**Bench arbor press, one ton**

**Who needs it and why**
- Repair shops and small workshops that fit and remove bearings, bushes and pins, and also stake, rivet and punch.
- They want a hand press with good feel that needs no power supply.

**Goals and targets**
- Rated force 8.9 kN (one short ton), with no permanent set anywhere.
- One person reaches it with a pull of no more than 700 N.
- If overpulled, the press bends before anything snaps.
- Takes work up to 100 mm tall. The ram can follow through to 25 mm below the table's face.
- Crosses 100 mm in no more than 1.5 turns of the handle.
- Reaches the centre of a wheel 160 mm across and 50 mm thick.
- Shafts of 10 to 30 mm hang through the table, with the shoulder supported to within 5 mm of the shaft on both sides. Flat work needs a solid face.
- The ram stays wherever it is left.

**Fits and limits**
- Punches have 10 mm shanks, up to 18 mm long.
- The bench takes two M8 bolts. Its front edge has a notch 40 mm wide and 50 mm deep for long work.
- Space: 280 mm deep, 170 mm wide and 450 mm high with the ram up, leaving out the handle's swing.
- Mass up to 12 kg, so that one person can carry it.

**Duty and environment**
- Indoors, among oil and metal dust.
- Some 50 pressings a day, mostly light; the full ton now and then.

**Business**
- 4,000 a year.
- A middle-priced tool: cost matters, but so does a solid feel.
- The maker is an iron foundry with its own machine shop. Tooling money covers patterns and fixtures, not dies. Its gear cutter must run out into free space, never into a bearing surface.

## Design

**What the ton does to the press**

The rated 8.9 kN acts between ram and table. The wheel needs more than 80 mm from the ram's axis to the frame. I allow 88.5 mm, so the column's inner face sees 8.9 kN × 0.0885 m = 788 N m, trying to open the press. The second case is a person heaving on the handle, and the third is the ram wound hard against the end of its travel.

**One column, open on three sides**

A frame with two posts would bend less. But a 160 mm wheel between posts leaves 5 mm for each post within the 170 mm width, so I choose a C-shaped frame. Its wide flange faces the throat, where the iron is in tension.

**Rack and pinion, sized by the hand**

A screw would need a lead of 67 mm to cross 100 mm in 1.5 turns: a steep thread with several starts, which is harder to cut than a rack. A rack on the ram and a pinion on the handle's shaft give the same ratio over the whole stroke.

The pinion has 13 teeth of module 2, a pitch radius of 13 mm and 81.7 mm of travel a turn. The lever is 320 mm long over its caps and slides 127 mm each way through the hub. A hand centred 40 mm from the end then pulls at 247 mm. The ton takes 8.9 kN × 13 / 247 = 468 N before friction, and I estimate about 600 N with it. A 20-tooth pinion would need 720 N before friction.

With the bar centred, the user winds quickly. Slid right out, its end is 287 mm from an axis only 225.5 mm above the bench, so it serves for part-turn pulls.

**The lever as the fuse**

The lever is 12.7 mm bar of 42CrMo4, bought toughened. It yields at about 900 MPa. With a section modulus of 201 mm³ at the hub's mouth, that is 181 N m there, or about 780 N at the hand. It takes a set above the permitted pull. The teeth then carry 780 × 247 / 13 = 14.8 kN, and a sum for their roots is still needed.

**Pinion shaft and its bearings**

The shaft runs directly in the iron, on journals of 32 and 20 mm either side of the teeth. The tooth load is 8.9 / cos 25° = 9.8 kN. The small journal takes 5.6 kN of it over 20 × 22 mm, or 12.7 MPa, which is modest for a slow, oiled bearing. Bushes would add pieces and little else.

The teeth are topped to 31.5 mm, so the shaft goes in through the 32 mm bore. Between teeth and large journal lies a 20 mm neck and a cone, where the gear cutter runs out. The shaft is 16MnCr5, case-hardened before its journals are ground. That is a dearer treatment than induction-hardening the flanks of 42CrMo4, but those would pit under the full ton. Paste keeps the case off the hub and the threads. A collar on the far end keeps it in.

**Guiding a ram that is pushed forward**

The 25° teeth push the ram forward with 8.9 × tan 25° = 4.2 kN. A closed square hole would need broaching and could not take up wear. Instead the ram, 19 mm square, lies in an open channel behind a bolted face plate. Two hardened strips, one in front and one at the side, are set by screws with lock nuts.

The ram's tilt can put the whole forward load on one front screw. With the ram wound against its end stop at 150 N m, I estimate 14 kN there. The front adjusters are therefore class 10.9, with a proof load of 16.7 kN.

Uncut bar at both ends of the rack meets the pinion and stops the ram. At the top, this leaves about 2 mm between the tool screw's head and the face plate.

**A table for shafts and for flat work**

One wide slot would leave small shoulders unsupported, and loose plates get lost. A turning anvil, 108 mm across, carries slots of 13, 19, 27 and 35 mm, each ending round the ram's axis. The widest also lets the ram through; the 27 mm one clears its corners by only 0.3 mm as drawn. The lands between slots take flat work.

A 6 mm dowel only centres the anvil; the seat carries the load. The fork in the base is 41 mm wide and ends 1 mm behind the widest slot. A land under the ram spans this fork, so the anvil is ductile iron.

**Keeping the C from cracking at its foot**

The frame is a ductile iron casting. Welded plate would need the same machining after it had distorted. The flange grows to 86 mm wide at the deck, and a 15 mm radius eases the middle of its foot.

Under the deck a keel 28 mm wide runs from the anvil's pin to a cross rib at the bench bolts, and reaches down to 3 mm above the bench under the throat. I estimate 130 MPa at the flange's foot. Grey iron bears 250 MPa once and about 145 MPa repeated. For brittle iron that is too little: about 900 N at the hand, before friction, would crack it with the lever hardly bent. Ductile iron costs more and needs larger feeders, but it yields at 250 MPa or more and stretches well before it breaks. As the lever yields at 780 N, the foot sees 130 × 780 / 468 = 217 MPa.

The bolts sit at the rear because the lever pulls at the front. A 700 N pull acts 192 mm ahead of the nose, and the bolts are 181 mm behind it, so the pair holds about 740 N.

**Making it at 4,000 a year**

- Frame, face plate and anvil are sand cast, with draft and with 2 or 3 mm of stock on machined faces. The frame parts on the web's middle plane and needs one core for the base.
- The ram is sawn from 16MnCr5 bar. Its rack is cut, it is case-hardened and its sides are ground. Here paste keeps the case off the socket and the tool screw's thread, whose thin wall would turn brittle.
- The shaft, lever, collar and caps are turned from bar. The strips are laser cut from spring steel.
- Screws, nuts, dowel and lock knob are bought.

**Order of assembly**

1. Press the dowel into the anvil and set it on its seat.
2. Push in the shaft from the lever side; fit the collar and its screw.
3. With the frame nose up, lay in the ram, the side strip and the front strip. Bolt on the face plate.
4. Fit the adjusters, set a light drag and lock them.
5. Fit lever, caps, knob and tool screw.

**Check against the brief**

- **8.9 kN without set: missed in one position.** Over a slot I expect no yielding: the frame's foot sees 130 of 250 MPa, and the lever 600 × 232 / 201 = 693 of 900 MPa. On the narrow land between the 35 and 27 mm slots, with one corner off the fork, I estimate up to 0.05 mm of set. The two lands beside the 19 mm slot are meant for heavy flat work, but their stress has yet to be worked out. The anvil must grow thicker upward, by an amount to be worked out within the 10 mm of spare work height.
- **Pull up to 700 N:** 468 N before friction; to be tested.
- **Bends before it snaps:** to be tested. Pressing on work, the lever should yield first, with 217 MPa at the frame's foot against 250 MPa. Against an end stop, the front screw passes its proof load slightly sooner, at about 180 N m. It must become class 12.9: 19.5 kN raises this to 209 N m, above the lever's 780 × 0.247 = 193 N m.
- **Work height and follow-through:** met, 110 mm under the raised ram and 33 mm below the table's face, through the 35 mm slot. For the 27 mm slot to pass the ram surely, its cast end must be machined or the ram's corners eased.
- **100 mm in 1.5 turns:** met, 1.22 turns.
- **Wheel 160 × 50 mm:** met for reach, with 88.5 mm of throat to 60 mm above the table. The lever swings only 73 mm beside the ram's axis, so when centred it meets this wheel's rim as it points down. It then works in part-turns.
- **Shafts and shoulders:** met as drawn. The worst gap is 4.4 mm a side, for a shaft just too big for the 19 or the 27 mm slot. Casting tolerance and a thicker anvil's draft eat into the 0.6 mm left, so the slots' limits must be set with the new thickness.
- **Ram stays put:** to be tested. With the lever slid out, the drag must hold about 40 N at the ram. The screws need resetting as the strips bed in.
- **Punches:** met, socket 10.02 × 20 mm.
- **Bench:** met, two 9 mm holes, and a fork of 41 × 51.5 mm over the notch of 40 × 50 mm.
- **Space:** met, 253 × 150 × 394 mm.
- **Mass:** about 10.1 kg by estimate; to be weighed.
- **Duty:** to be tested. At the full ton, pressure on the pinion's flanks is estimated 2% over the static pitting limit of induction-hardened 42CrMo4, so daily use at that load would pit them in time. The rack meets the same pressure, and C45 bears no more. The case-hardened steel of pinion and ram takes about a fifth more, which puts the pressure at 1.02 / 1.2 = 85% of its limit. Metal dust can reach the open rack and the strips; a trial must show how fast they wear.
- **Cost:** not costed; castings, machining and hardening need pricing at 4,000 a year.

The anvil has no detent; its weight holds the setting. Under the full ton I expect the seat to tilt by about 0.2°.

Not yet in the model that follows, and needed before its release: the anvil's added thickness and the class 12.9 front adjusters.

design.py (build123d, millimetres) builds the pieces and their assembly, and ends with product, the parts list, where each made piece names the folder of its shop programs. Its other words: bodies: what moves as one, the first standing still; joins: how the copies of a body hold; joints: a tree, each at 0 in the pose drawn; after: joints that move first; holds_by: the pair that keeps a setting, or hand, or load; lifts_off: kept on by its weight, or free to be pulled out; stops: copies that meet at the end of a range; couples: gears, screws, belts and cables; order: each copy with the way it comes from, and how far; show: about six seconds of the product at work; stands: false if it is held, hung or bolted down; mounted: what a wall, door or bench holds; comes_out: pulls right out; carries: the load of its use; yearly: how many are made in a year; spec: the ratings, loads, sizes and flows of such a product.

FILE: design.py
"""One-ton bench arbor press. The ram's axis is x = y = 0, the bench z = 0."""
from functools import cache
from math import acos, cos, pi, radians, sin, tan

from build123d import *


# Castings
DRAFT, BLEND, EDGE_R = 1.5, 2.5, 2
STOCK, PLATE_STOCK, ANVIL_STOCK = 3, 2, 2  # on machined faces of frame, face plate and anvil

# Threads and bought screws
M6, M6_CORE, M6_CLEAR, M6_AF, M6_HEAD, THIN_NUT = 6, 5, 6.6, 10, 4, 3
M8, M8_CORE, M8_PITCH = 8, 7, 1  # fine thread
BOLT_L, ADJUSTER_L, SIDE_ADJUSTER_L, TOOL_SCREW_L, SET_SCREW_L = 25, 16, 20, 12, 8
M6_CORNER, M6_BEVEL, M6_KEY, M6_KEY_DEPTH = M6_AF / 2 / cos(pi / 6), 0.7, 3, 3
DRILL_POINT, REAM_STOCK, REAM_SHORT = 140, 0.2, 1

# Rack and pinion
MODULE, PRESSURE_ANGLE = 2, 25
TEETH, SHIFT, BACKLASH = 13, 0.5, 0.2  # the shift gives the pinion thick roots and flat flanks
PITCH, PITCH_R = pi * MODULE, MODULE * TEETH / 2
DEDENDUM = 1.25 * MODULE
ROOT_R = PITCH_R + SHIFT * MODULE - DEDENDUM

# Ram
RAM, RAM_L, RAM_EDGE_R = 19, 217, 0.5
PITCH_LINE = RAM / 2 - MODULE
FIRST_GAP = 45.3
GAPS, GAP_IN_MESH = 25, 20
SOCKET_D = 10  # takes punches with the usual 10 mm shank
SOCKET_DEPTH, SOCKET_PLAY = 20, 0.02
TOOL_SCREW_Z, TOOL_SCREW_X = 8, -16.5  # threaded through the socket's wall; it holds a punch in, and the tip takes the load

# Base
BASE_FRONT, BASE_REAR, BASE_W = -33, 220, 105
NOSE_R, TAIL_R, DECK_EDGE_R = 15, 7, 4
DECK_Z, SEAT_Z = 45.5, 51
PAD_END, BAR_FROM, BAR_TO, PAD_SLOPE = 30, 56, 71, 2
ARCH_FROM, ARCH_TO, ARCH_Z, ARCH_R, ARCH_SLOPE = 6, 189, 11, 7, 3
FORK_W, WALL = 41, 6
FORK_END = 18.5  # the fork's root clears the anvil's widest slot, and keeps 1.5 d from the pin's axis
ROOF_Z, KEEL_Z, KEEL_T, SPINE_W = 33, 13, 28, 20
BELLY_FROM, BELLY_TO, BELLY_Z, BELLY_RAMP = 38, 136, 3, 22  # the keel is deepest under the throat
BENCH_X, BENCH_Y, BENCH_D = 148, 30, 9  # ISO 273 clearance for M8 bench bolts
RIB_T = 18  # a cross rib takes the pull of the bench bolts to the deck and the walls

# Head
AXIS_X, AXIS_Z = PITCH_LINE + SHIFT * MODULE + PITCH_R, 225.5
HEAD_FRONT, HEAD_W, HEAD_R = -10.5, 42, 32.5
BOSS_END, BOSS_D, BOSS_DRAFT = 40, 49, 5
FAR_BOSS_END, FAR_BOSS_D = 36, 32
CHANNEL = RAM + 0.1
BORE_D, FAR_BORE_D, BORE_STEP_Y = 32, 20, 12
BOLT_Y, BOLT_Z = 15, 26.5
BOLT_THREAD, BOLT_HOLE = 18, 21
SIDE_Z, NUT_SEAT_D, NUT_SEAT_Y = 17.5, 13, 23  # side adjusters

# Column
CROWN_X, CROWN_Z, CROWN_R, CROWN_ARC = 88, 179, 104, 140
RIM_W, RIM_T, RIM_SLOPE, RIM_BLEND, WEB_T = 12.5, 16, 25, 3, 10
THROAT_R, THROAT_Z = 67, 126.5
FLANGE_ROOT, FLANGE_EDGE, FLANGE_BLEND, FLANGE_LEAN = 10, 5, 4, 2
FLANGE_ARC = (20, 30, 35.5, 38, 39.5, 41, 42)  # half widths, at even steps round the throat
FLANGE_LEG = (42.5, 43, 43, 43, 43)  # and on down to the deck
HAUNCH_R, HAUNCH_W, HAUNCH_SUNK = 15, 28, 0.1  # behind the anvil

# Face plate and gib
PLATE_T, PLATE_H, PLATE_R = 11, 66, 1
PANEL_W, PANEL_H, PANEL_DEPTH, PANEL_DRAFT, LAND_R = 27, 48, 1.5, 30, 8
ADJUSTER_Z, ADJUSTER_BOSS_D = 11.5, 14
GIB_W, GIB_H, GIB_T, GIB_R = 18, 54, 2.28, 3.5  # 13 gauge strip
GIB_PLAY, POCKET_DEPTH = 0.3, 1.7
SIDE_GIB_W, SIDE_GIB_H, SIDE_GIB_R = 13.4, 42, 1  # of the same strip
RECESS_DEPTH, RECESS_R = 4.5, 2.5  # in the far cheek, closed by the face plate
RECESS_W, RECESS_H = SIDE_GIB_W + 2 * GIB_PLAY, SIDE_GIB_H + 2 * GIB_PLAY

# Pinion shaft: its z runs from the ram's middle toward the lever
HUB_D, HUB_END, HUB_EDGE = 30, 86, 1
PLAY, END_FLOAT, BREAK = 0.05, 0.1, 0.5
TIP_D, TEETH_END, SHAFT_END = 31.5, 10, -49  # the teeth are topped to clear the bore
NECK_D, NECK_R, NECK_END, NECK_SLOPE = 20, 1.5, 25, 35  # the hob runs out over this cone, which leads the journal in and holds grease
UNDERCUT_D, UNDERCUT_W, UNDERCUT_R = 18.8, 2, 0.5  # room for the grinding wheel
COLLAR_D, COLLAR_L, FLAT_X, FLAT_W = 34, 12, 9, 8
TEETH_START = END_FLOAT - BORE_STEP_Y
NECK_FOOT = NECK_END - (BORE_D - PLAY - NECK_D) / 2 / tan(radians(NECK_SLOPE))
COLLAR_Z = -FAR_BOSS_END - END_FLOAT - COLLAR_L / 2

# Lever
LEVER_D, LEVER_L, LEVER_HOLE = 12.7, 286, 12.9  # half-inch bar: it carries the ton, and takes a set before a tooth breaks
LEVER_Z, LEVER_ANGLE, LEVER_OFFSET = 73, 12.5, 2
STUD_L, STUD_END, RELIEF_D, RELIEF_W = 9.5, 0.8, 6.5, 2
CAP_D, CAP_L, CAP_EDGE, CAP_MOUTH_D = 16, 18, 0.6, 13
CAP_MOUTH, CAP_THREAD, CAP_HOLE = 1, 13.5, 15.2
KNOB_D, KNOB_WAIST, KNOB_T, KNOB_LOBES, KNOB_SCOOP = 23, 18.5, 4.5, 6, 8
DOME_D, DOME_H = 14.5, 3
KNOB_NECK_D, KNOB_NECK, KNOB_STUD, KNOB_ANCHOR = 12, 1, 8, 5

# Anvil
ANVIL_X, ANVIL_D, ANVIL_T, ANVIL_DRAFT = 28, 108, 15, 3
SLOTS = (19, 13, 35, 27)  # widths: rear, far, front, near
PIN_D, PIN_L, PIN_LEAD, PIN_LEAD_ANGLE = 6, 24, 1.2, 15  # ISO 8734 dowel
PIN_IN, PIN_SEAT_D, PIN_SEAT_DEPTH, PIN_HOLE_D = 10, 5.985, 10.5, 6.1  # pressed into the anvil, turning in the base

# Where things stand, and how far they go
RAM_Z = AXIS_Z + PITCH_R * (pi / TEETH - radians(LEVER_ANGLE)) - GAP_IN_MESH * PITCH - FIRST_GAP
FEED = radians(PITCH_R)  # mm of ram for each degree of the lever
RISE, DROP = 122, 22  # until a tooth of the pinion meets the uncut bar at either end of the rack
SLIDE = LEVER_L / 2 - CAP_MOUTH - HUB_D / 2
BOLTS = [(y, z) for z in (BOLT_Z, -BOLT_Z) for y in (-BOLT_Y, BOLT_Y)]
SIDE_X = HEAD_FRONT + RECESS_W / 2
SIDE_ADJUSTERS = [(SIDE_X, AXIS_Z + z) for z in (SIDE_Z, -SIDE_Z)]

LOW = (Align.CENTER, Align.CENTER, Align.MIN)
HIGH = (Align.CENTER, Align.CENTER, Align.MAX)


def point(d):
    """Length of a drill's point."""
    return d / 2 / tan(radians(DRILL_POINT / 2))


def drilled(d, depth):
    """A blind hole down from z = 0."""
    with BuildPart(mode=Mode.PRIVATE) as hole:
        with BuildSketch(Plane.XZ):
            Polygon((0, 0), (0, -depth - point(d)), (d / 2, -depth), (d / 2, 0), align=None)
        revolve()
    return hole.part


def pilot(d):
    """The stock drill that goes before a reamer."""
    return round(d - REAM_STOCK, 1)


def reamed(d, depth):
    """A blind reamed hole down from z = 0."""
    with BuildPart(mode=Mode.PRIVATE) as hole:
        Cylinder(d / 2, depth, align=HIGH)
        add(drilled(pilot(d), depth + REAM_SHORT))
    return hole.part


def draw(depth, angle=DRAFT):
    """Adds the side view just sketched, drawn from the parting toward -y with draft."""
    solid = extrude(amount=depth, mode=Mode.PRIVATE).solid()
    add(solid.draft(solid.faces().sort_by(Axis.Y)[1:-1], Plane.XZ, angle))


def flank(part):
    return part.faces().sort_by(Axis.Y)[0]


def half_base():
    top = SEAT_Z + STOCK
    with BuildPart() as base:
        with BuildSketch(Plane.XZ) as side:
            Polygon((BASE_FRONT, -STOCK), (ARCH_FROM, -STOCK), (ARCH_FROM + ARCH_SLOPE, ARCH_Z), (ARCH_TO - ARCH_SLOPE, ARCH_Z),
                    (ARCH_TO, -STOCK), (BASE_REAR, -STOCK), (BASE_REAR, DECK_Z), (BAR_TO + PAD_SLOPE, DECK_Z),
                    (BAR_TO, top), (BAR_FROM, top), (BAR_FROM - PAD_SLOPE, DECK_Z), (PAD_END + PAD_SLOPE, DECK_Z),
                    (PAD_END, top), (BASE_FRONT, top), align=None)
            fillet([v for v in side.vertices() if abs(v.Y - DECK_Z) < 0.1 and v.X < BASE_REAR - 1], BLEND)
            fillet(side.vertices().group_by(Axis.Y)[1], ARCH_R)
        draw(BASE_W / 2)
        fillet(flank(base).edges().sort_by(Axis.X)[0], NOSE_R)
        fillet(flank(base).edges().sort_by(Axis.X)[-1], TAIL_R)
        fillet(flank(base).edges().filter_by_position(Axis.Z, ROOF_Z, SEAT_Z).sort_by(SortBy.LENGTH)[-1], DECK_EDGE_R)
        with BuildSketch(Plane.XZ):  # a spine joins both seat pads under the anvil's middle
            Polygon((0, ROOF_Z), (BAR_TO, ROOF_Z), (BAR_TO, top), (0, top), align=None)
        draw(SPINE_W / 2)
        fillet(base.edges().filter_by_position(Axis.Y, -SPINE_W / 2 - 0.1, -SPINE_W / 2 + 0.1).sort_by(Axis.Z)[0], EDGE_R)
    return base.part


@cache
def half_web():
    """The web with its raised rim. Its front edge lies inside the flange and the head."""
    with BuildPart() as web:
        with BuildSketch(Plane.XZ):
            with BuildLine():
                crown = CenterArc((CROWN_X, CROWN_Z), CROWN_R, 0, CROWN_ARC)
                throat = CenterArc((AXIS_X, THROAT_Z), THROAT_R + FLANGE_ROOT / 2, 0, 90)
                Polyline(crown @ 0, ((crown @ 0).X, ROOF_Z), ((throat @ 0).X, ROOF_Z), throat @ 0)
                Line(crown @ 1, throat @ 1)
            make_face()
        draw(RIM_T / 2, 3 * DRAFT)
        with BuildSketch(Plane.XZ.offset(WEB_T / 2)):
            with Locations((CROWN_X, 0)):
                SlotCenterToCenter(2 * CROWN_Z, 2 * (CROWN_R - RIM_W), rotation=90)
        extrude(amount=RIM_T / 2, taper=-RIM_SLOPE, mode=Mode.SUBTRACT)
        fillet(flank(web).edges().sort_by(SortBy.LENGTH)[-4:], EDGE_R)
        fillet(web.edges().filter_by_position(Axis.Y, -WEB_T / 2 - 0.1, -WEB_T / 2 + 0.1).sort_by(Axis.X)[-1], RIM_BLEND)
    return web.part


def half_flange():
    """The throat flange, which widens from the head to the deck."""
    step = pi / 2 / (len(FLANGE_ARC) - 1)
    arc = [(THROAT_R * sin(i * step), THROAT_R * cos(i * step), i * step) for i in range(len(FLANGE_ARC))]
    leg = [(THROAT_R + FLANGE_LEAN * (i / len(FLANGE_LEG)) ** 2, -i * step * THROAT_R, pi / 2) for i in range(1, len(FLANGE_LEG) + 1)]
    with BuildPart() as flange:
        for (x, z, a), w in zip(arc + leg, FLANGE_ARC + FLANGE_LEG):
            with BuildSketch(Plane((AXIS_X + x, 0, THROAT_Z + z), x_dir=(sin(a), 0, cos(a)), z_dir=(cos(a), 0, -sin(a)))) as section:
                lip = w * tan(radians(DRAFT))
                Polygon((0, 0), (FLANGE_ROOT, 0), (lip + FLANGE_EDGE, w), (lip, w), align=None)
                fillet(section.vertices().group_by(Axis.Y)[-1], EDGE_R)
        loft()
    return flange.part


def half_haunch():
    """A wide radius where the web's pull turns into the deck. It fades into the flange's own blend."""
    with BuildPart() as haunch:
        for y, r, lean in ((0, HAUNCH_R, FLANGE_LEAN * 2 / 3), (HAUNCH_W / 2, EDGE_R, FLANGE_LEAN)):
            lip = y * tan(radians(DRAFT))
            with BuildSketch(Plane.XZ.offset(y)):
                with Locations((AXIS_X + THROAT_R + lean + lip - r, DECK_Z - HAUNCH_SUNK - lip + r)):
                    Rectangle(r + BLEND, r + BLEND, align=(Align.MIN, Align.MAX))
                    Circle(r, mode=Mode.SUBTRACT)
        loft()
    return haunch.part


def blend(one, other, radius, where=lambda p: p.Y < -0.1):
    """Joins two shapes, with a fillet along their seam."""
    return fillet([e for e in new_edges(one, other, combined=one + other) if where(e @ 0.5)], radius)


def half_head(boss_end, boss_d, nut_seats=()):
    with BuildPart() as head:
        with BuildSketch(Plane.XZ):
            with Locations((AXIS_X, AXIS_Z)):
                Circle(HEAD_R)
                Rectangle(AXIS_X - HEAD_FRONT + STOCK, 2 * HEAD_R, align=(Align.MAX, Align.CENTER))
        draw(HEAD_W / 2)
        fillet(flank(head).edges().filter_by(GeomType.CIRCLE), EDGE_R)
        with BuildSketch(Plane.XZ.offset(HEAD_W / 2)):
            with Locations((AXIS_X, AXIS_Z)):
                Circle(boss_d / 2)
        extrude(amount=boss_end + STOCK - HEAD_W / 2, taper=BOSS_DRAFT)
        fillet(head.edges(Select.LAST).filter_by(GeomType.CIRCLE).sort_by(Axis.Y)[-1], BLEND)
        for seat in nut_seats:  # raised, so that a spanner gets at the lock nut
            with BuildSketch(Plane.XZ.offset(HEAD_W / 2)):
                with Locations(seat):
                    Circle(NUT_SEAT_D / 2)
            extrude(amount=NUT_SEAT_Y + STOCK - HEAD_W / 2, taper=BOSS_DRAFT)
            fillet(head.edges(Select.LAST).filter_by(GeomType.CIRCLE).sort_by(Axis.Y)[-1], EDGE_R)
    return head.part


@cache
def frame_body():
    """The solid frame as it is moulded, parted on y = 0, with its machining stock."""
    column = blend(half_web(), half_flange(), FLANGE_BLEND, lambda p: abs(p.Y + WEB_T / 2) < 0.1 and DECK_Z < p.Z < CROWN_Z)
    stand = blend(column, half_base(), BLEND) + half_haunch()
    near, far = (stand + blend(half_web(), half_head(*boss), BLEND) for boss in ((BOSS_END, BOSS_D), (FAR_BOSS_END, FAR_BOSS_D, SIDE_ADJUSTERS)))
    return near + mirror(far, Plane.XZ)


@cache
def frame_hollow():
    """The cored room under the deck, and the fork that long work hangs through."""
    with BuildPart() as room:
        with BuildSketch(Plane.XY.offset(-STOCK)):
            with Locations(((BASE_FRONT + BASE_REAR) / 2, 0)):
                RectangleRounded(BASE_REAR - BASE_FRONT - 2 * WALL - 1, BASE_W - 2 * WALL, NOSE_R - WALL)
        extrude(amount=ROOF_Z + STOCK, taper=DRAFT)
        with BuildSketch(Plane.XY.offset(KEEL_Z)):  # the keel, which carries the web's load on to the seat and ends round the pin, and the cross rib
            with Locations((ANVIL_X, 0)):
                Circle(KEEL_T / 2)
                Rectangle(BENCH_X - ANVIL_X, KEEL_T, align=(Align.MIN, Align.CENTER))
            with Locations((BENCH_X, 0)):
                Rectangle(RIB_T, BASE_W)
        extrude(amount=ROOF_Z, taper=-DRAFT, mode=Mode.SUBTRACT)
        corners = room.edges().filter_by_position(Axis.Z, KEEL_Z + 1, ROOF_Z - 1).filter_by_position(Axis.X, BENCH_X - RIB_T, BENCH_X + RIB_T)
        fillet(room.edges().group_by(Axis.Z)[-1] + corners, BLEND)
        with BuildSketch(Plane.XY.offset(-STOCK)):
            with Locations((BASE_FRONT, 0)):
                SlotOverall(2 * (FORK_END - BASE_FRONT), FORK_W)
        extrude(amount=SEAT_Z + 3 * STOCK)
    return room.part


def keel_belly():
    """The keel's deep part, which the core forms."""
    with BuildPart() as belly:
        for z, ramp in ((KEEL_Z, 0), (BELLY_Z, BELLY_RAMP)):
            with BuildSketch(Plane.XY.offset(z)):
                with Locations(((BELLY_FROM + BELLY_TO) / 2, 0)):
                    Rectangle(BELLY_TO - BELLY_FROM - 2 * ramp, KEEL_T - 2 * (KEEL_Z - z) * tan(radians(DRAFT)))
        loft()
    return belly.part


def make_frame():
    body, hollow, belly = frame_body(), frame_hollow(), keel_belly()
    with BuildPart() as frame:
        add(body)
        add(hollow, mode=Mode.SUBTRACT)
        add(belly)
        split(bisect_by=Plane.XY)  # feet
        with Locations((0, 0, SEAT_Z)):  # anvil seat
            Box(2 * (BAR_TO + STOCK), 2 * BASE_W, 2 * STOCK, align=LOW, mode=Mode.SUBTRACT)
        with Locations((ANVIL_X, 0, 0)):  # for the anvil's pin
            Cylinder(PIN_HOLE_D / 2, SEAT_Z, align=LOW, mode=Mode.SUBTRACT)
        with Locations((BENCH_X, -BENCH_Y, 0), (BENCH_X, BENCH_Y, 0)):
            Cylinder(BENCH_D / 2, SEAT_Z, align=LOW, mode=Mode.SUBTRACT)
        # Bearings
        for end, d, way in ((BOSS_END, BOSS_D, -1), (FAR_BOSS_END, FAR_BOSS_D, 1)):
            with Locations(Plane((AXIS_X, way * end, AXIS_Z), z_dir=(0, way, 0))):
                Cylinder(d / 2, 2 * STOCK, align=LOW, mode=Mode.SUBTRACT)
        with Locations(Plane((AXIS_X, BORE_STEP_Y, AXIS_Z), z_dir=(0, -1, 0))):
            Cylinder(BORE_D / 2, BASE_W, align=LOW, mode=Mode.SUBTRACT)
            Cylinder(FAR_BORE_D / 2, BASE_W, mode=Mode.SUBTRACT)
        chamfer(frame.edges().filter_by(GeomType.CIRCLE).filter_by_position(Axis.Y, -BOSS_END - 0.1, -BOSS_END + 0.1).sort_by(SortBy.RADIUS)[0], BREAK)
        # Plate face, ram channel and bolt holes
        with Locations(Plane((HEAD_FRONT, 0, AXIS_Z), x_dir=(0, 1, 0), z_dir=(-1, 0, 0))):
            Box(2 * HEAD_W, 2 * PLATE_H, 2 * STOCK, align=LOW, mode=Mode.SUBTRACT)
            Box(CHANNEL, 2 * PLATE_H, CHANNEL / 2 - HEAD_FRONT, align=HIGH, mode=Mode.SUBTRACT)
            with Locations(BOLTS):
                Cylinder(M6 / 2, BOLT_THREAD, align=HIGH, mode=Mode.SUBTRACT)
                add(drilled(M6_CORE, BOLT_HOLE), mode=Mode.SUBTRACT)
        # The side gib's recess and its adjusters in the far cheek
        with BuildSketch(Plane.YZ.offset(HEAD_FRONT)):
            with Locations((CHANNEL / 2, AXIS_Z)):
                RectangleRounded(2 * RECESS_DEPTH, RECESS_H, RECESS_R)
        extrude(amount=RECESS_W, mode=Mode.SUBTRACT)
        with Locations([Plane((x, NUT_SEAT_Y, z), z_dir=(0, 1, 0)) for x, z in SIDE_ADJUSTERS]):
            Cylinder(NUT_SEAT_D / 2 + EDGE_R, 2 * STOCK, align=LOW, mode=Mode.SUBTRACT)
            Cylinder(M6 / 2, NUT_SEAT_Y, align=HIGH, mode=Mode.SUBTRACT)
    return frame.part


def make_ram():
    slope = tan(radians(PRESSURE_ANGLE))
    root, tip = PITCH / 4 - DEDENDUM * slope, PITCH / 4 + MODULE * slope
    with BuildPart() as ram:
        with BuildSketch():
            RectangleRounded(RAM, RAM, RAM_EDGE_R)
        extrude(amount=RAM_L)
        with BuildSketch(Plane.XZ):
            with Locations([(PITCH_LINE, FIRST_GAP + i * PITCH) for i in range(GAPS)]):
                Polygon((-DEDENDUM, -root), (MODULE, -tip), (MODULE, tip), (-DEDENDUM, root), align=None)
        extrude(amount=RAM, both=True, mode=Mode.SUBTRACT)
        add(reamed(SOCKET_D + SOCKET_PLAY, SOCKET_DEPTH), rotation=(180, 0, 0), mode=Mode.SUBTRACT)
        with Locations(Plane((0, 0, TOOL_SCREW_Z), z_dir=(-1, 0, 0))):
            Cylinder(M6 / 2, RAM, align=LOW, mode=Mode.SUBTRACT)
    return ram.part


def tooth_gap():
    """The gap between two involute flanks, about +x."""
    alpha = radians(PRESSURE_ANGLE)
    base_r = PITCH_R * cos(alpha)
    start = (PITCH / 2 - 2 * SHIFT * MODULE * tan(alpha) + BACKLASH) / 2 / PITCH_R - tan(alpha) + alpha

    def at(r):
        roll = acos(min(base_r / r, 1))
        angle = start + tan(roll) - roll
        return r * cos(angle), r * sin(angle)

    with BuildSketch() as gap:
        with BuildLine():
            side = Spline([at(base_r + (BORE_D / 2 - base_r) * (i / 6) ** 2) for i in range(7)])
            Polyline(side @ 0, at(ROOT_R), (ROOT_R, 0))  # the hob leaves a radius in this corner
            Line(side @ 1, (BORE_D / 2 + 1, 0))
            mirror(about=Plane.XZ)
        make_face()
    return gap.sketch

def make_pinion():
    gap, big_r, end_r, hub_r = tooth_gap(), (BORE_D - PLAY) / 2, (FAR_BORE_D - PLAY) / 2, HUB_D / 2
    with BuildPart() as pinion:
        with BuildSketch(Plane.XZ) as profile:
            Polygon((0, SHAFT_END), (end_r - BREAK, SHAFT_END), (end_r, SHAFT_END + BREAK), (end_r, TEETH_START - UNDERCUT_W),
                    (UNDERCUT_D / 2, TEETH_START - UNDERCUT_W), (UNDERCUT_D / 2, TEETH_START), (TIP_D / 2 - HUB_EDGE, TEETH_START),
                    (TIP_D / 2, TEETH_START + HUB_EDGE), (TIP_D / 2, TEETH_END), (NECK_D / 2, TEETH_END), (NECK_D / 2, NECK_FOOT), (big_r, NECK_END),
                    (big_r, BOSS_END), (hub_r, BOSS_END), (hub_r, HUB_END - HUB_EDGE), (hub_r - HUB_EDGE, HUB_END), (0, HUB_END), align=None)
            fillet([v for v in profile.vertices() if abs(v.X - NECK_D / 2) < 0.01], NECK_R)
            fillet([v for v in profile.vertices() if abs(v.X - UNDERCUT_D / 2) < 0.01], UNDERCUT_R)
        revolve()
        with BuildSketch(Plane.XY.offset(TEETH_START)):
            with PolarLocations(0, TEETH, start_angle=180):
                add(gap)
        extrude(amount=TEETH_END - TEETH_START, mode=Mode.SUBTRACT)
        with Locations((0, 0, LEVER_Z)):
            Cylinder(LEVER_HOLE / 2, 2 * BORE_D, rotation=(0, 90, 0), mode=Mode.SUBTRACT)
            Cylinder(M6 / 2, HUB_END - LEVER_Z, align=LOW, mode=Mode.SUBTRACT)
        with Locations((FLAT_X, 0, COLLAR_Z)):  # seat of the collar's screw
            Box(FAR_BORE_D, FAR_BORE_D, FLAT_W, align=(Align.MIN, Align.CENTER, Align.CENTER), mode=Mode.SUBTRACT)
    return pinion.part

def make_collar():
    with BuildPart() as collar:
        Cylinder(COLLAR_D / 2, COLLAR_L)
        chamfer(collar.edges().filter_by(GeomType.CIRCLE), BREAK)
        Hole(FAR_BORE_D / 2)
        Cylinder(M6 / 2, COLLAR_D, align=LOW, rotation=(0, 90, 0), mode=Mode.SUBTRACT)
    return collar.part


def plate_casting(stock=PLATE_STOCK):
    """Parted at its back, which lies on z = 0; its length runs along y."""
    grown, lean, rise = stock * tan(radians(DRAFT)), tan(radians(PANEL_DRAFT)), PANEL_DEPTH + stock
    with BuildPart() as plate:
        with BuildSketch(Plane.XY.offset(-stock)):
            RectangleRounded(HEAD_W + 2 * grown, PLATE_H + 2 * grown, PLATE_R + grown)
        extrude(amount=PLATE_T + 2 * stock, taper=DRAFT)
        with BuildSketch(Plane.XY.offset(PLATE_T - PANEL_DEPTH)) as panel:
            Rectangle(PANEL_W, PANEL_H)
            with Locations(BOLTS):
                Circle(LAND_R, mode=Mode.SUBTRACT)
            fillet(panel.vertices(), BLEND)
        extrude(amount=rise, taper=-PANEL_DRAFT, mode=Mode.SUBTRACT)
        with Locations([(0, y, PLATE_T - PANEL_DEPTH) for y in (ADJUSTER_Z, -ADJUSTER_Z)]):
            Cone(ADJUSTER_BOSS_D / 2, ADJUSTER_BOSS_D / 2 - rise * lean, rise, align=LOW)
        fillet(plate.faces().filter_by(Plane.XY).sort_by(Axis.Z)[1].edges(), EDGE_R)
    return plate.part


def make_face_plate():
    faced = plate_casting(stock=0)
    with BuildPart() as plate:
        add(faced)
        with Locations((0, ADJUSTER_Z), (0, -ADJUSTER_Z)):
            Hole(M6 / 2)
        with Locations(BOLTS):
            Hole(M6_CLEAR / 2)
        with BuildSketch():  # the gib's pocket
            RectangleRounded(GIB_W + 2 * GIB_PLAY, GIB_H + 2 * GIB_PLAY, GIB_R + GIB_PLAY)
        extrude(amount=POCKET_DEPTH, mode=Mode.SUBTRACT)
    return plate.part


def make_gib():
    with BuildPart() as gib:
        with BuildSketch():
            RectangleRounded(GIB_W, GIB_H, GIB_R)
        extrude(amount=GIB_T)
    return gib.part


def make_side_gib():
    with BuildPart() as gib:
        with BuildSketch():
            RectangleRounded(SIDE_GIB_W, SIDE_GIB_H, SIDE_GIB_R)
        extrude(amount=GIB_T)
    return gib.part


def make_lever():
    end = LEVER_L / 2
    with BuildPart() as lever:
        with BuildSketch(Plane.XZ):
            Polygon((0, 0), (LEVER_D / 2, 0), (LEVER_D / 2, end), (RELIEF_D / 2, end), (RELIEF_D / 2, end + RELIEF_W), (M8 / 2, end + RELIEF_W),
                    (M8 / 2, end + STUD_L - STUD_END), (M8 / 2 - STUD_END, end + STUD_L), (0, end + STUD_L), align=None)
        revolve()
        mirror(about=Plane.XY)
    return lever.part


def make_cap():
    with BuildPart() as cap:
        Cylinder(CAP_D / 2, CAP_L, align=HIGH)
        chamfer(cap.edges().filter_by(GeomType.CIRCLE), CAP_EDGE)
        CounterBoreHole(M8 / 2, CAP_MOUTH_D / 2, CAP_MOUTH, CAP_THREAD)
        add(drilled(M8_CORE, CAP_HOLE), mode=Mode.SUBTRACT)
    return cap.part


def anvil_casting(stock=ANVIL_STOCK):
    """Parted at half height. Each slot ends round the place where the ram comes down."""
    middle = Plane.XY.offset(ANVIL_T / 2)
    with BuildPart() as anvil:
        with BuildSketch(middle):
            Circle(ANVIL_D / 2)
            for i, width in enumerate(SLOTS):
                with Locations(Rot(0, 0, 90 * i) * Pos(ANVIL_X + ANVIL_D / 2, 0)):
                    SlotCenterToCenter(ANVIL_D, width, mode=Mode.SUBTRACT)
        extrude(amount=ANVIL_T / 2 + stock, taper=ANVIL_DRAFT)
        mirror(about=middle)
    return anvil.part


def make_anvil():
    faced = anvil_casting(stock=0)
    with BuildPart() as anvil:
        add(faced)
        add(reamed(PIN_SEAT_D, PIN_SEAT_DEPTH), rotation=(180, 0, 0), mode=Mode.SUBTRACT)
    return anvil.part


def make_knob():
    with BuildPart() as knob:
        with BuildSketch(Plane.XY.offset(KNOB_NECK)) as star:
            Circle(KNOB_D / 2)
            with PolarLocations(KNOB_WAIST / 2 + KNOB_SCOOP, KNOB_LOBES, start_angle=180 / KNOB_LOBES):
                Circle(KNOB_SCOOP, mode=Mode.SUBTRACT)
            fillet(star.vertices(), EDGE_R)
        extrude(amount=KNOB_T)
        fillet(knob.edges().group_by(Axis.Z)[-1], BREAK)
        Cylinder(KNOB_NECK_D / 2, KNOB_NECK, align=LOW)
        with BuildSketch(Plane.XZ):
            with BuildLine():
                top = KNOB_NECK + KNOB_T
                TangentArc((0, top + DOME_H), (DOME_D / 2, top), tangent=(1, 0))
                Polyline((DOME_D / 2, top), (0, top), (0, top + DOME_H))
            make_face()
        revolve()
        Cylinder(M6 / 2, KNOB_ANCHOR, align=LOW, mode=Mode.SUBTRACT)
    return knob.part


def make_knob_stud():
    with BuildPart() as stud:
        with Locations((0, 0, KNOB_ANCHOR)):
            Cylinder(M6 / 2, KNOB_ANCHOR + KNOB_STUD, align=HIGH)
        chamfer(stud.edges().sort_by(Axis.Z)[0], BREAK)
    return stud.part


def hexagon(height):
    with BuildPart(mode=Mode.PRIVATE) as head:
        Cylinder(M6_CORNER + 0.1, height, align=LOW)
        chamfer(head.edges().filter_by(GeomType.CIRCLE), M6_BEVEL)
        with BuildSketch():
            RegularPolygon(M6_CORNER, 6)
        extrude(amount=height, mode=Mode.INTERSECT)
    return head.part


def make_hex_screw(length):
    with BuildPart() as screw:
        Cylinder(M6 / 2, length, align=HIGH)
        chamfer(screw.edges().sort_by(Axis.Z)[0], BREAK)
        add(hexagon(M6_HEAD))
    return screw.part


def make_lock_nut():
    with BuildPart() as nut:
        add(hexagon(THIN_NUT))
        Hole(M6 / 2)
    return nut.part


def make_set_screw():
    with BuildPart() as screw:
        Cylinder(M6 / 2, SET_SCREW_L, align=HIGH)
        chamfer(screw.edges().sort_by(Axis.Z)[0], BREAK)
        with BuildSketch():
            RegularPolygon(M6_KEY / 2, 6, major_radius=False)
        extrude(amount=-M6_KEY_DEPTH, mode=Mode.SUBTRACT)
    return screw.part


def make_anvil_pin():
    with BuildPart() as pin:
        with Locations((0, 0, PIN_LEAD)):
            Cylinder(PIN_D / 2, PIN_L - PIN_LEAD, align=LOW)
        fillet(pin.edges().sort_by(Axis.Z)[-1], 0.08 * PIN_D)
        Cone(PIN_D / 2 - PIN_LEAD * tan(radians(PIN_LEAD_ANGLE)), PIN_D / 2, PIN_LEAD, align=LOW)
    return pin.part


if __name__ == "__main__":
    shaft = Pos(AXIS_X, 0, AXIS_Z) * Rot(90, 0, 0) * Rot(0, 0, LEVER_ANGLE)
    rod = shaft * Pos(LEVER_OFFSET, 0, LEVER_Z) * Rot(0, 90, 0)
    lock = shaft * Pos(0, 0, LEVER_Z + LEVER_D / 2 + KNOB_STUD) * Rot(0, 0, -LEVER_ANGLE)
    forward, upright, far = Rot(0, -90, 0), Rot(0, -90, 0) * Rot(0, 0, -90), Rot(-90, 0, 0)
    plate_front, gib_front = HEAD_FRONT - PLATE_T, -RAM / 2 - GIB_T
    front_rows = (AXIS_Z + ADJUSTER_Z, AXIS_Z - ADJUSTER_Z)
    bolt, adjuster, side_adjuster = (make_hex_screw(length) for length in (BOLT_L, ADJUSTER_L, SIDE_ADJUSTER_L))
    nut, cap = make_lock_nut(), make_cap()
    assembly = Compound(children=[
        Pos(0, 0, 0) * make_frame(),  # Frame-1
        Pos(0, 0, RAM_Z) * make_ram(),  # Ram-1
        Pos(TOOL_SCREW_X, 0, RAM_Z + TOOL_SCREW_Z) * forward * make_hex_screw(TOOL_SCREW_L),  # Tool screw-1
        shaft * make_pinion(),  # Pinion-1
        shaft * Pos(0, 0, COLLAR_Z) * make_collar(),  # Collar-1
        shaft * Pos(FLAT_X + SET_SCREW_L, 0, COLLAR_Z) * Rot(0, 90, 0) * make_set_screw(),  # Set screw-1
        Pos(HEAD_FRONT, 0, AXIS_Z) * upright * make_face_plate(),  # Face plate-1
        Pos(-RAM / 2, 0, AXIS_Z) * upright * make_gib(),  # Gib-1
        Pos(SIDE_X, RAM / 2, AXIS_Z) * far * make_side_gib(),  # Side gib-1
        *[Pos(plate_front, y, AXIS_Z + z) * forward * bolt for y, z in BOLTS],  # Plate bolt
        *[Pos(gib_front - ADJUSTER_L, 0, z) * forward * adjuster for z in front_rows],  # Adjuster
        *[Pos(x, RAM / 2 + GIB_T + SIDE_ADJUSTER_L, z) * far * side_adjuster for x, z in SIDE_ADJUSTERS],  # Side adjuster
        *[Pos(plate_front, 0, z) * forward * nut for z in front_rows],  # Lock nut
        *[Pos(x, NUT_SEAT_Y, z) * far * nut for x, z in SIDE_ADJUSTERS],  # Lock nut
        rod * make_lever(),  # Lever-1
        *[rod * Rot(turn, 0, 0) * Pos(0, 0, CAP_MOUTH - LEVER_L / 2) * cap for turn in (0, 180)],  # Lever cap
        lock * make_knob(),  # Lock knob-1
        lock * make_knob_stud(),  # Knob stud-1
        Pos(ANVIL_X, 0, SEAT_Z) * make_anvil(),  # Anvil-1
        Pos(ANVIL_X, 0, SEAT_Z + PIN_IN) * Rot(180, 0, 0) * make_anvil_pin(),  # Anvil pin-1
    ])

ALONG_LEVER = [cos(radians(LEVER_ANGLE)), 0, sin(radians(LEVER_ANGLE))]
BACK_ALONG_LEVER = [-v for v in ALONG_LEVER]
FRONT, NEAR, FAR, UP = [-1, 0, 0], [0, -1, 0], [0, 1, 0], [0, 0, 1]
KNOB = "six-lobe knob 23, M6x8 stud"  # smaller than the DIN 6336 star knobs, so that it stays within the hub
PAINT = "#4b4b4d paint"
ON_ANVIL = (SEAT_Z + ANVIL_T - RAM_Z) / FEED  # the lever's angle as the ram's tip reaches the anvil

product = {
    "name": "One-ton arbor press",
    "yearly": 4000,
    "pieces": {
        "Frame": {"folder": "frame", "material": "ductile iron", "finish": PAINT},  # it yields after the lever, where grey iron would crack
        "Ram": {"folder": "ram", "material": "alloy steel 16MnCr5", "finish": "blackened steel"},  # case-hardened, like the pinion, against pitting at the full ton
        "Pinion": {"folder": "pinion", "material": "alloy steel 16MnCr5", "finish": "blackened steel"},
        "Collar": {"folder": "collar", "material": "free-cutting steel 11SMnPb30", "finish": "blackened steel"},
        "Face plate": {"folder": "face_plate", "material": "ductile iron", "finish": PAINT},
        "Gib": {"folder": "gib", "material": "spring steel", "finish": "blackened steel"},
        "Side gib": {"folder": "side_gib", "material": "spring steel", "finish": "blackened steel"},
        "Lever": {"folder": "lever", "material": "alloy steel 42CrMo4", "finish": "chrome", "threads": [
            {"male": True, "d": M8, "pitch": M8_PITCH, "from": [0, 0, way * (LEVER_L / 2 + RELIEF_W)], "to": [0, 0, way * (LEVER_L / 2 + STUD_L)]} for way in (1, -1)]},
        "Lever cap": {"folder": "lever_cap", "material": "free-cutting steel 11SMnPb30", "finish": "zinc steel", "threads": [
            {"male": False, "d": M8, "pitch": M8_PITCH, "from": [0, 0, -CAP_MOUTH], "to": [0, 0, -CAP_THREAD]}]},
        "Anvil": {"folder": "anvil", "material": "ductile iron", "finish": "#5c5c5e paint"},  # tough, because a land that takes the ram spans the fork on its neck
        "Anvil pin": {"bought": f"hardened dowel pin {PIN_D} m6 x {PIN_L}, steel, ISO 8734", "material": "hardened steel, 60 HRC", "finish": "ground steel", "grams": 5.33},
        "Tool screw": {"bought": f"ISO4017 M6x{TOOL_SCREW_L}", "finish": "zinc steel"},
        "Plate bolt": {"bought": f"ISO4017 M6x{BOLT_L}", "finish": "blackened steel"},
        "Adjuster": {"bought": f"ISO4017 M6x{ADJUSTER_L} class 10.9", "finish": "zinc steel"},  # it backs the ram at the rack's ends
        "Side adjuster": {"bought": f"ISO4017 M6x{SIDE_ADJUSTER_L}", "finish": "zinc steel"},
        "Lock nut": {"bought": "ISO4035 M6", "finish": "blackened steel"},
        "Set screw": {"bought": f"ISO4026 M6x{SET_SCREW_L}", "finish": "blackened steel"},
        "Lock knob": {"bought": KNOB, "material": "PA6-GF30", "finish": "black plastic", "grams": 2},
        "Knob stud": {"bought": KNOB, "material": "steel", "finish": "zinc steel", "grams": 3, "threads": [
            {"male": True, "d": M6, "pitch": 1, "from": [0, 0, 0], "to": [0, 0, -KNOB_STUD]}]},
    },
    "bodies": {
        "frame": ["Frame-1"],
        "pinion": ["Pinion-1", "Collar-1", "Set screw-1"],
        "ram": ["Ram-1", "Tool screw-1"],
        "lever": ["Lever-1", "Lever cap-1", "Lever cap-2"],
        "knob": ["Lock knob-1", "Knob stud-1"],
        "anvil": ["Anvil-1", "Anvil pin-1"],
    },
    "joins": [["Anvil pin-1", "Anvil-1", "press"]],
    "joints": [
        # The whole range is wound with the lever near its middle: slid right out, it meets the bench
        {"name": "wind", "type": "hinge", "on": "frame", "moves": "pinion", "at": [AXIS_X, 0, AXIS_Z], "axis": FAR, "range": [-DROP / FEED, RISE / FEED], "holds_by": ["Gib-1", "Ram-1"]},
        {"name": "stroke", "type": "slide", "on": "frame", "moves": "ram", "at": [0, 0, AXIS_Z], "axis": UP, "range": [-DROP, RISE], "holds_by": ["Gib-1", "Ram-1"]},
        {"name": "lock", "type": "screw", "on": "pinion", "moves": "knob", "at": [AXIS_X, -HUB_END, AXIS_Z], "axis": NEAR, "pitch": 1, "range": [0, 360 * KNOB_STUD], "comes_out": True},
        {"name": "reach", "type": "turn-slide", "on": "pinion", "moves": "lever", "at": [AXIS_X, -LEVER_Z, AXIS_Z], "axis": ALONG_LEVER,
         "range": [-SLIDE - LEVER_OFFSET, SLIDE - LEVER_OFFSET], "after": {"lock": 180}, "holds_by": ["Knob stud-1", "Lever-1"]},
        {"name": "index", "type": "hinge", "on": "frame", "moves": "anvil", "at": [ANVIL_X, 0, SEAT_Z], "axis": UP, "after": {"wind": 360}, "lifts_off": True},
    ],
    "couples": [{"follows": "stroke", "drive": "wind", "ratio": FEED, "between": ["Ram-1", "Pinion-1"]}],
    "stops": [
        {"joint": "stroke", "at": RISE, "between": ["Ram-1", "Pinion-1"]},
        {"joint": "stroke", "at": -DROP, "between": ["Ram-1", "Pinion-1"]},
        {"joint": "reach.slide", "at": SLIDE - LEVER_OFFSET, "between": ["Lever cap-1", "Pinion-1"]},
        {"joint": "reach.slide", "at": -SLIDE - LEVER_OFFSET, "between": ["Lever cap-2", "Pinion-1"]},
    ],
    "order": [
        {"put": ["Frame-1"]},
        {"group": "anvil", "steps": [{"put": ["Anvil-1"]}, {"put": ["Anvil pin-1"], "from": [0, 0, -1], "travel": 15}]},
        {"put": ["@anvil"], "path": [[0, 0, 25], [-120, 0, 0]]},
        {"put": ["Pinion-1"], "from": NEAR, "travel": 100},
        {"put": ["Collar-1"], "from": FAR, "travel": 30},
        {"put": ["Set screw-1"], "from": ALONG_LEVER, "travel": 10},
        {"put": ["Ram-1"], "from": FRONT, "travel": 50},
        {"put": ["Side gib-1"], "from": FRONT, "travel": 30},
        {"put": ["Gib-1"], "from": FRONT, "travel": 30},  # with the frame nose up it lies on the ram, between the cheeks, and the plate's pocket drops over it
        {"put": ["Face plate-1"], "from": FRONT, "travel": 30},
        {"put": [f"Plate bolt-{i}" for i in (1, 2, 3, 4)], "from": FRONT, "travel": 30},
        *[step for i, (screw, way) in enumerate((("Adjuster-1", FRONT), ("Adjuster-2", FRONT), ("Side adjuster-1", FAR), ("Side adjuster-2", FAR)), 1) for step in (
            {"group": f"adjuster {i}", "steps": [{"put": [screw]}, {"put": [f"Lock nut-{i}"], "from": [-v for v in way], "travel": 20}]},
            {"put": [f"@adjuster {i}"], "from": way, "travel": 30})],
        {"put": ["Lever-1"], "from": ALONG_LEVER, "travel": 180},
        {"put": ["Lever cap-1"], "from": BACK_ALONG_LEVER, "travel": 20},  # both caps go tight on their shoulders, with thread locker
        {"put": ["Lever cap-2"], "from": ALONG_LEVER, "travel": 20},
        {"put": ["Lock knob-1", "Knob stud-1"], "from": NEAR, "travel": 20},
        {"put": ["Tool screw-1"], "from": FRONT, "travel": 30},
    ],
    "show": [
        {"move": {"wind": 500}, "seconds": 1.6},
        {"move": {"index": 180}, "seconds": 0.9},
        {"move": {"wind": ON_ANVIL + 45}, "seconds": 1.3},
        {"move": {"lock": 180}, "seconds": 0.3},
        {"move": {"reach.slide": -SLIDE}, "seconds": 0.7},
        {"move": {"lock": 0}, "seconds": 0.3},
        {"move": {"wind": ON_ANVIL}, "seconds": 1},
    ],
    "stands": False,  # it rests on its feet, but is bolted down for work
    "mounted": ["Frame-1"],
    "carries": [{"on": ["Anvil-1"], "newtons": 8900}],
    "spec": {
        "work": [{"drive": "wind", "by": "arm", "out": "stroke", "travel": 140, "newtons": 8900}],  # the full ton takes the lever slid right out
        "loads": [{"on": "Ram-1", "newtons": 8900, "way": UP, "at": [0, 0, RAM_Z]}, {"joint": "wind", "newton_metres": 150}],
    },
}
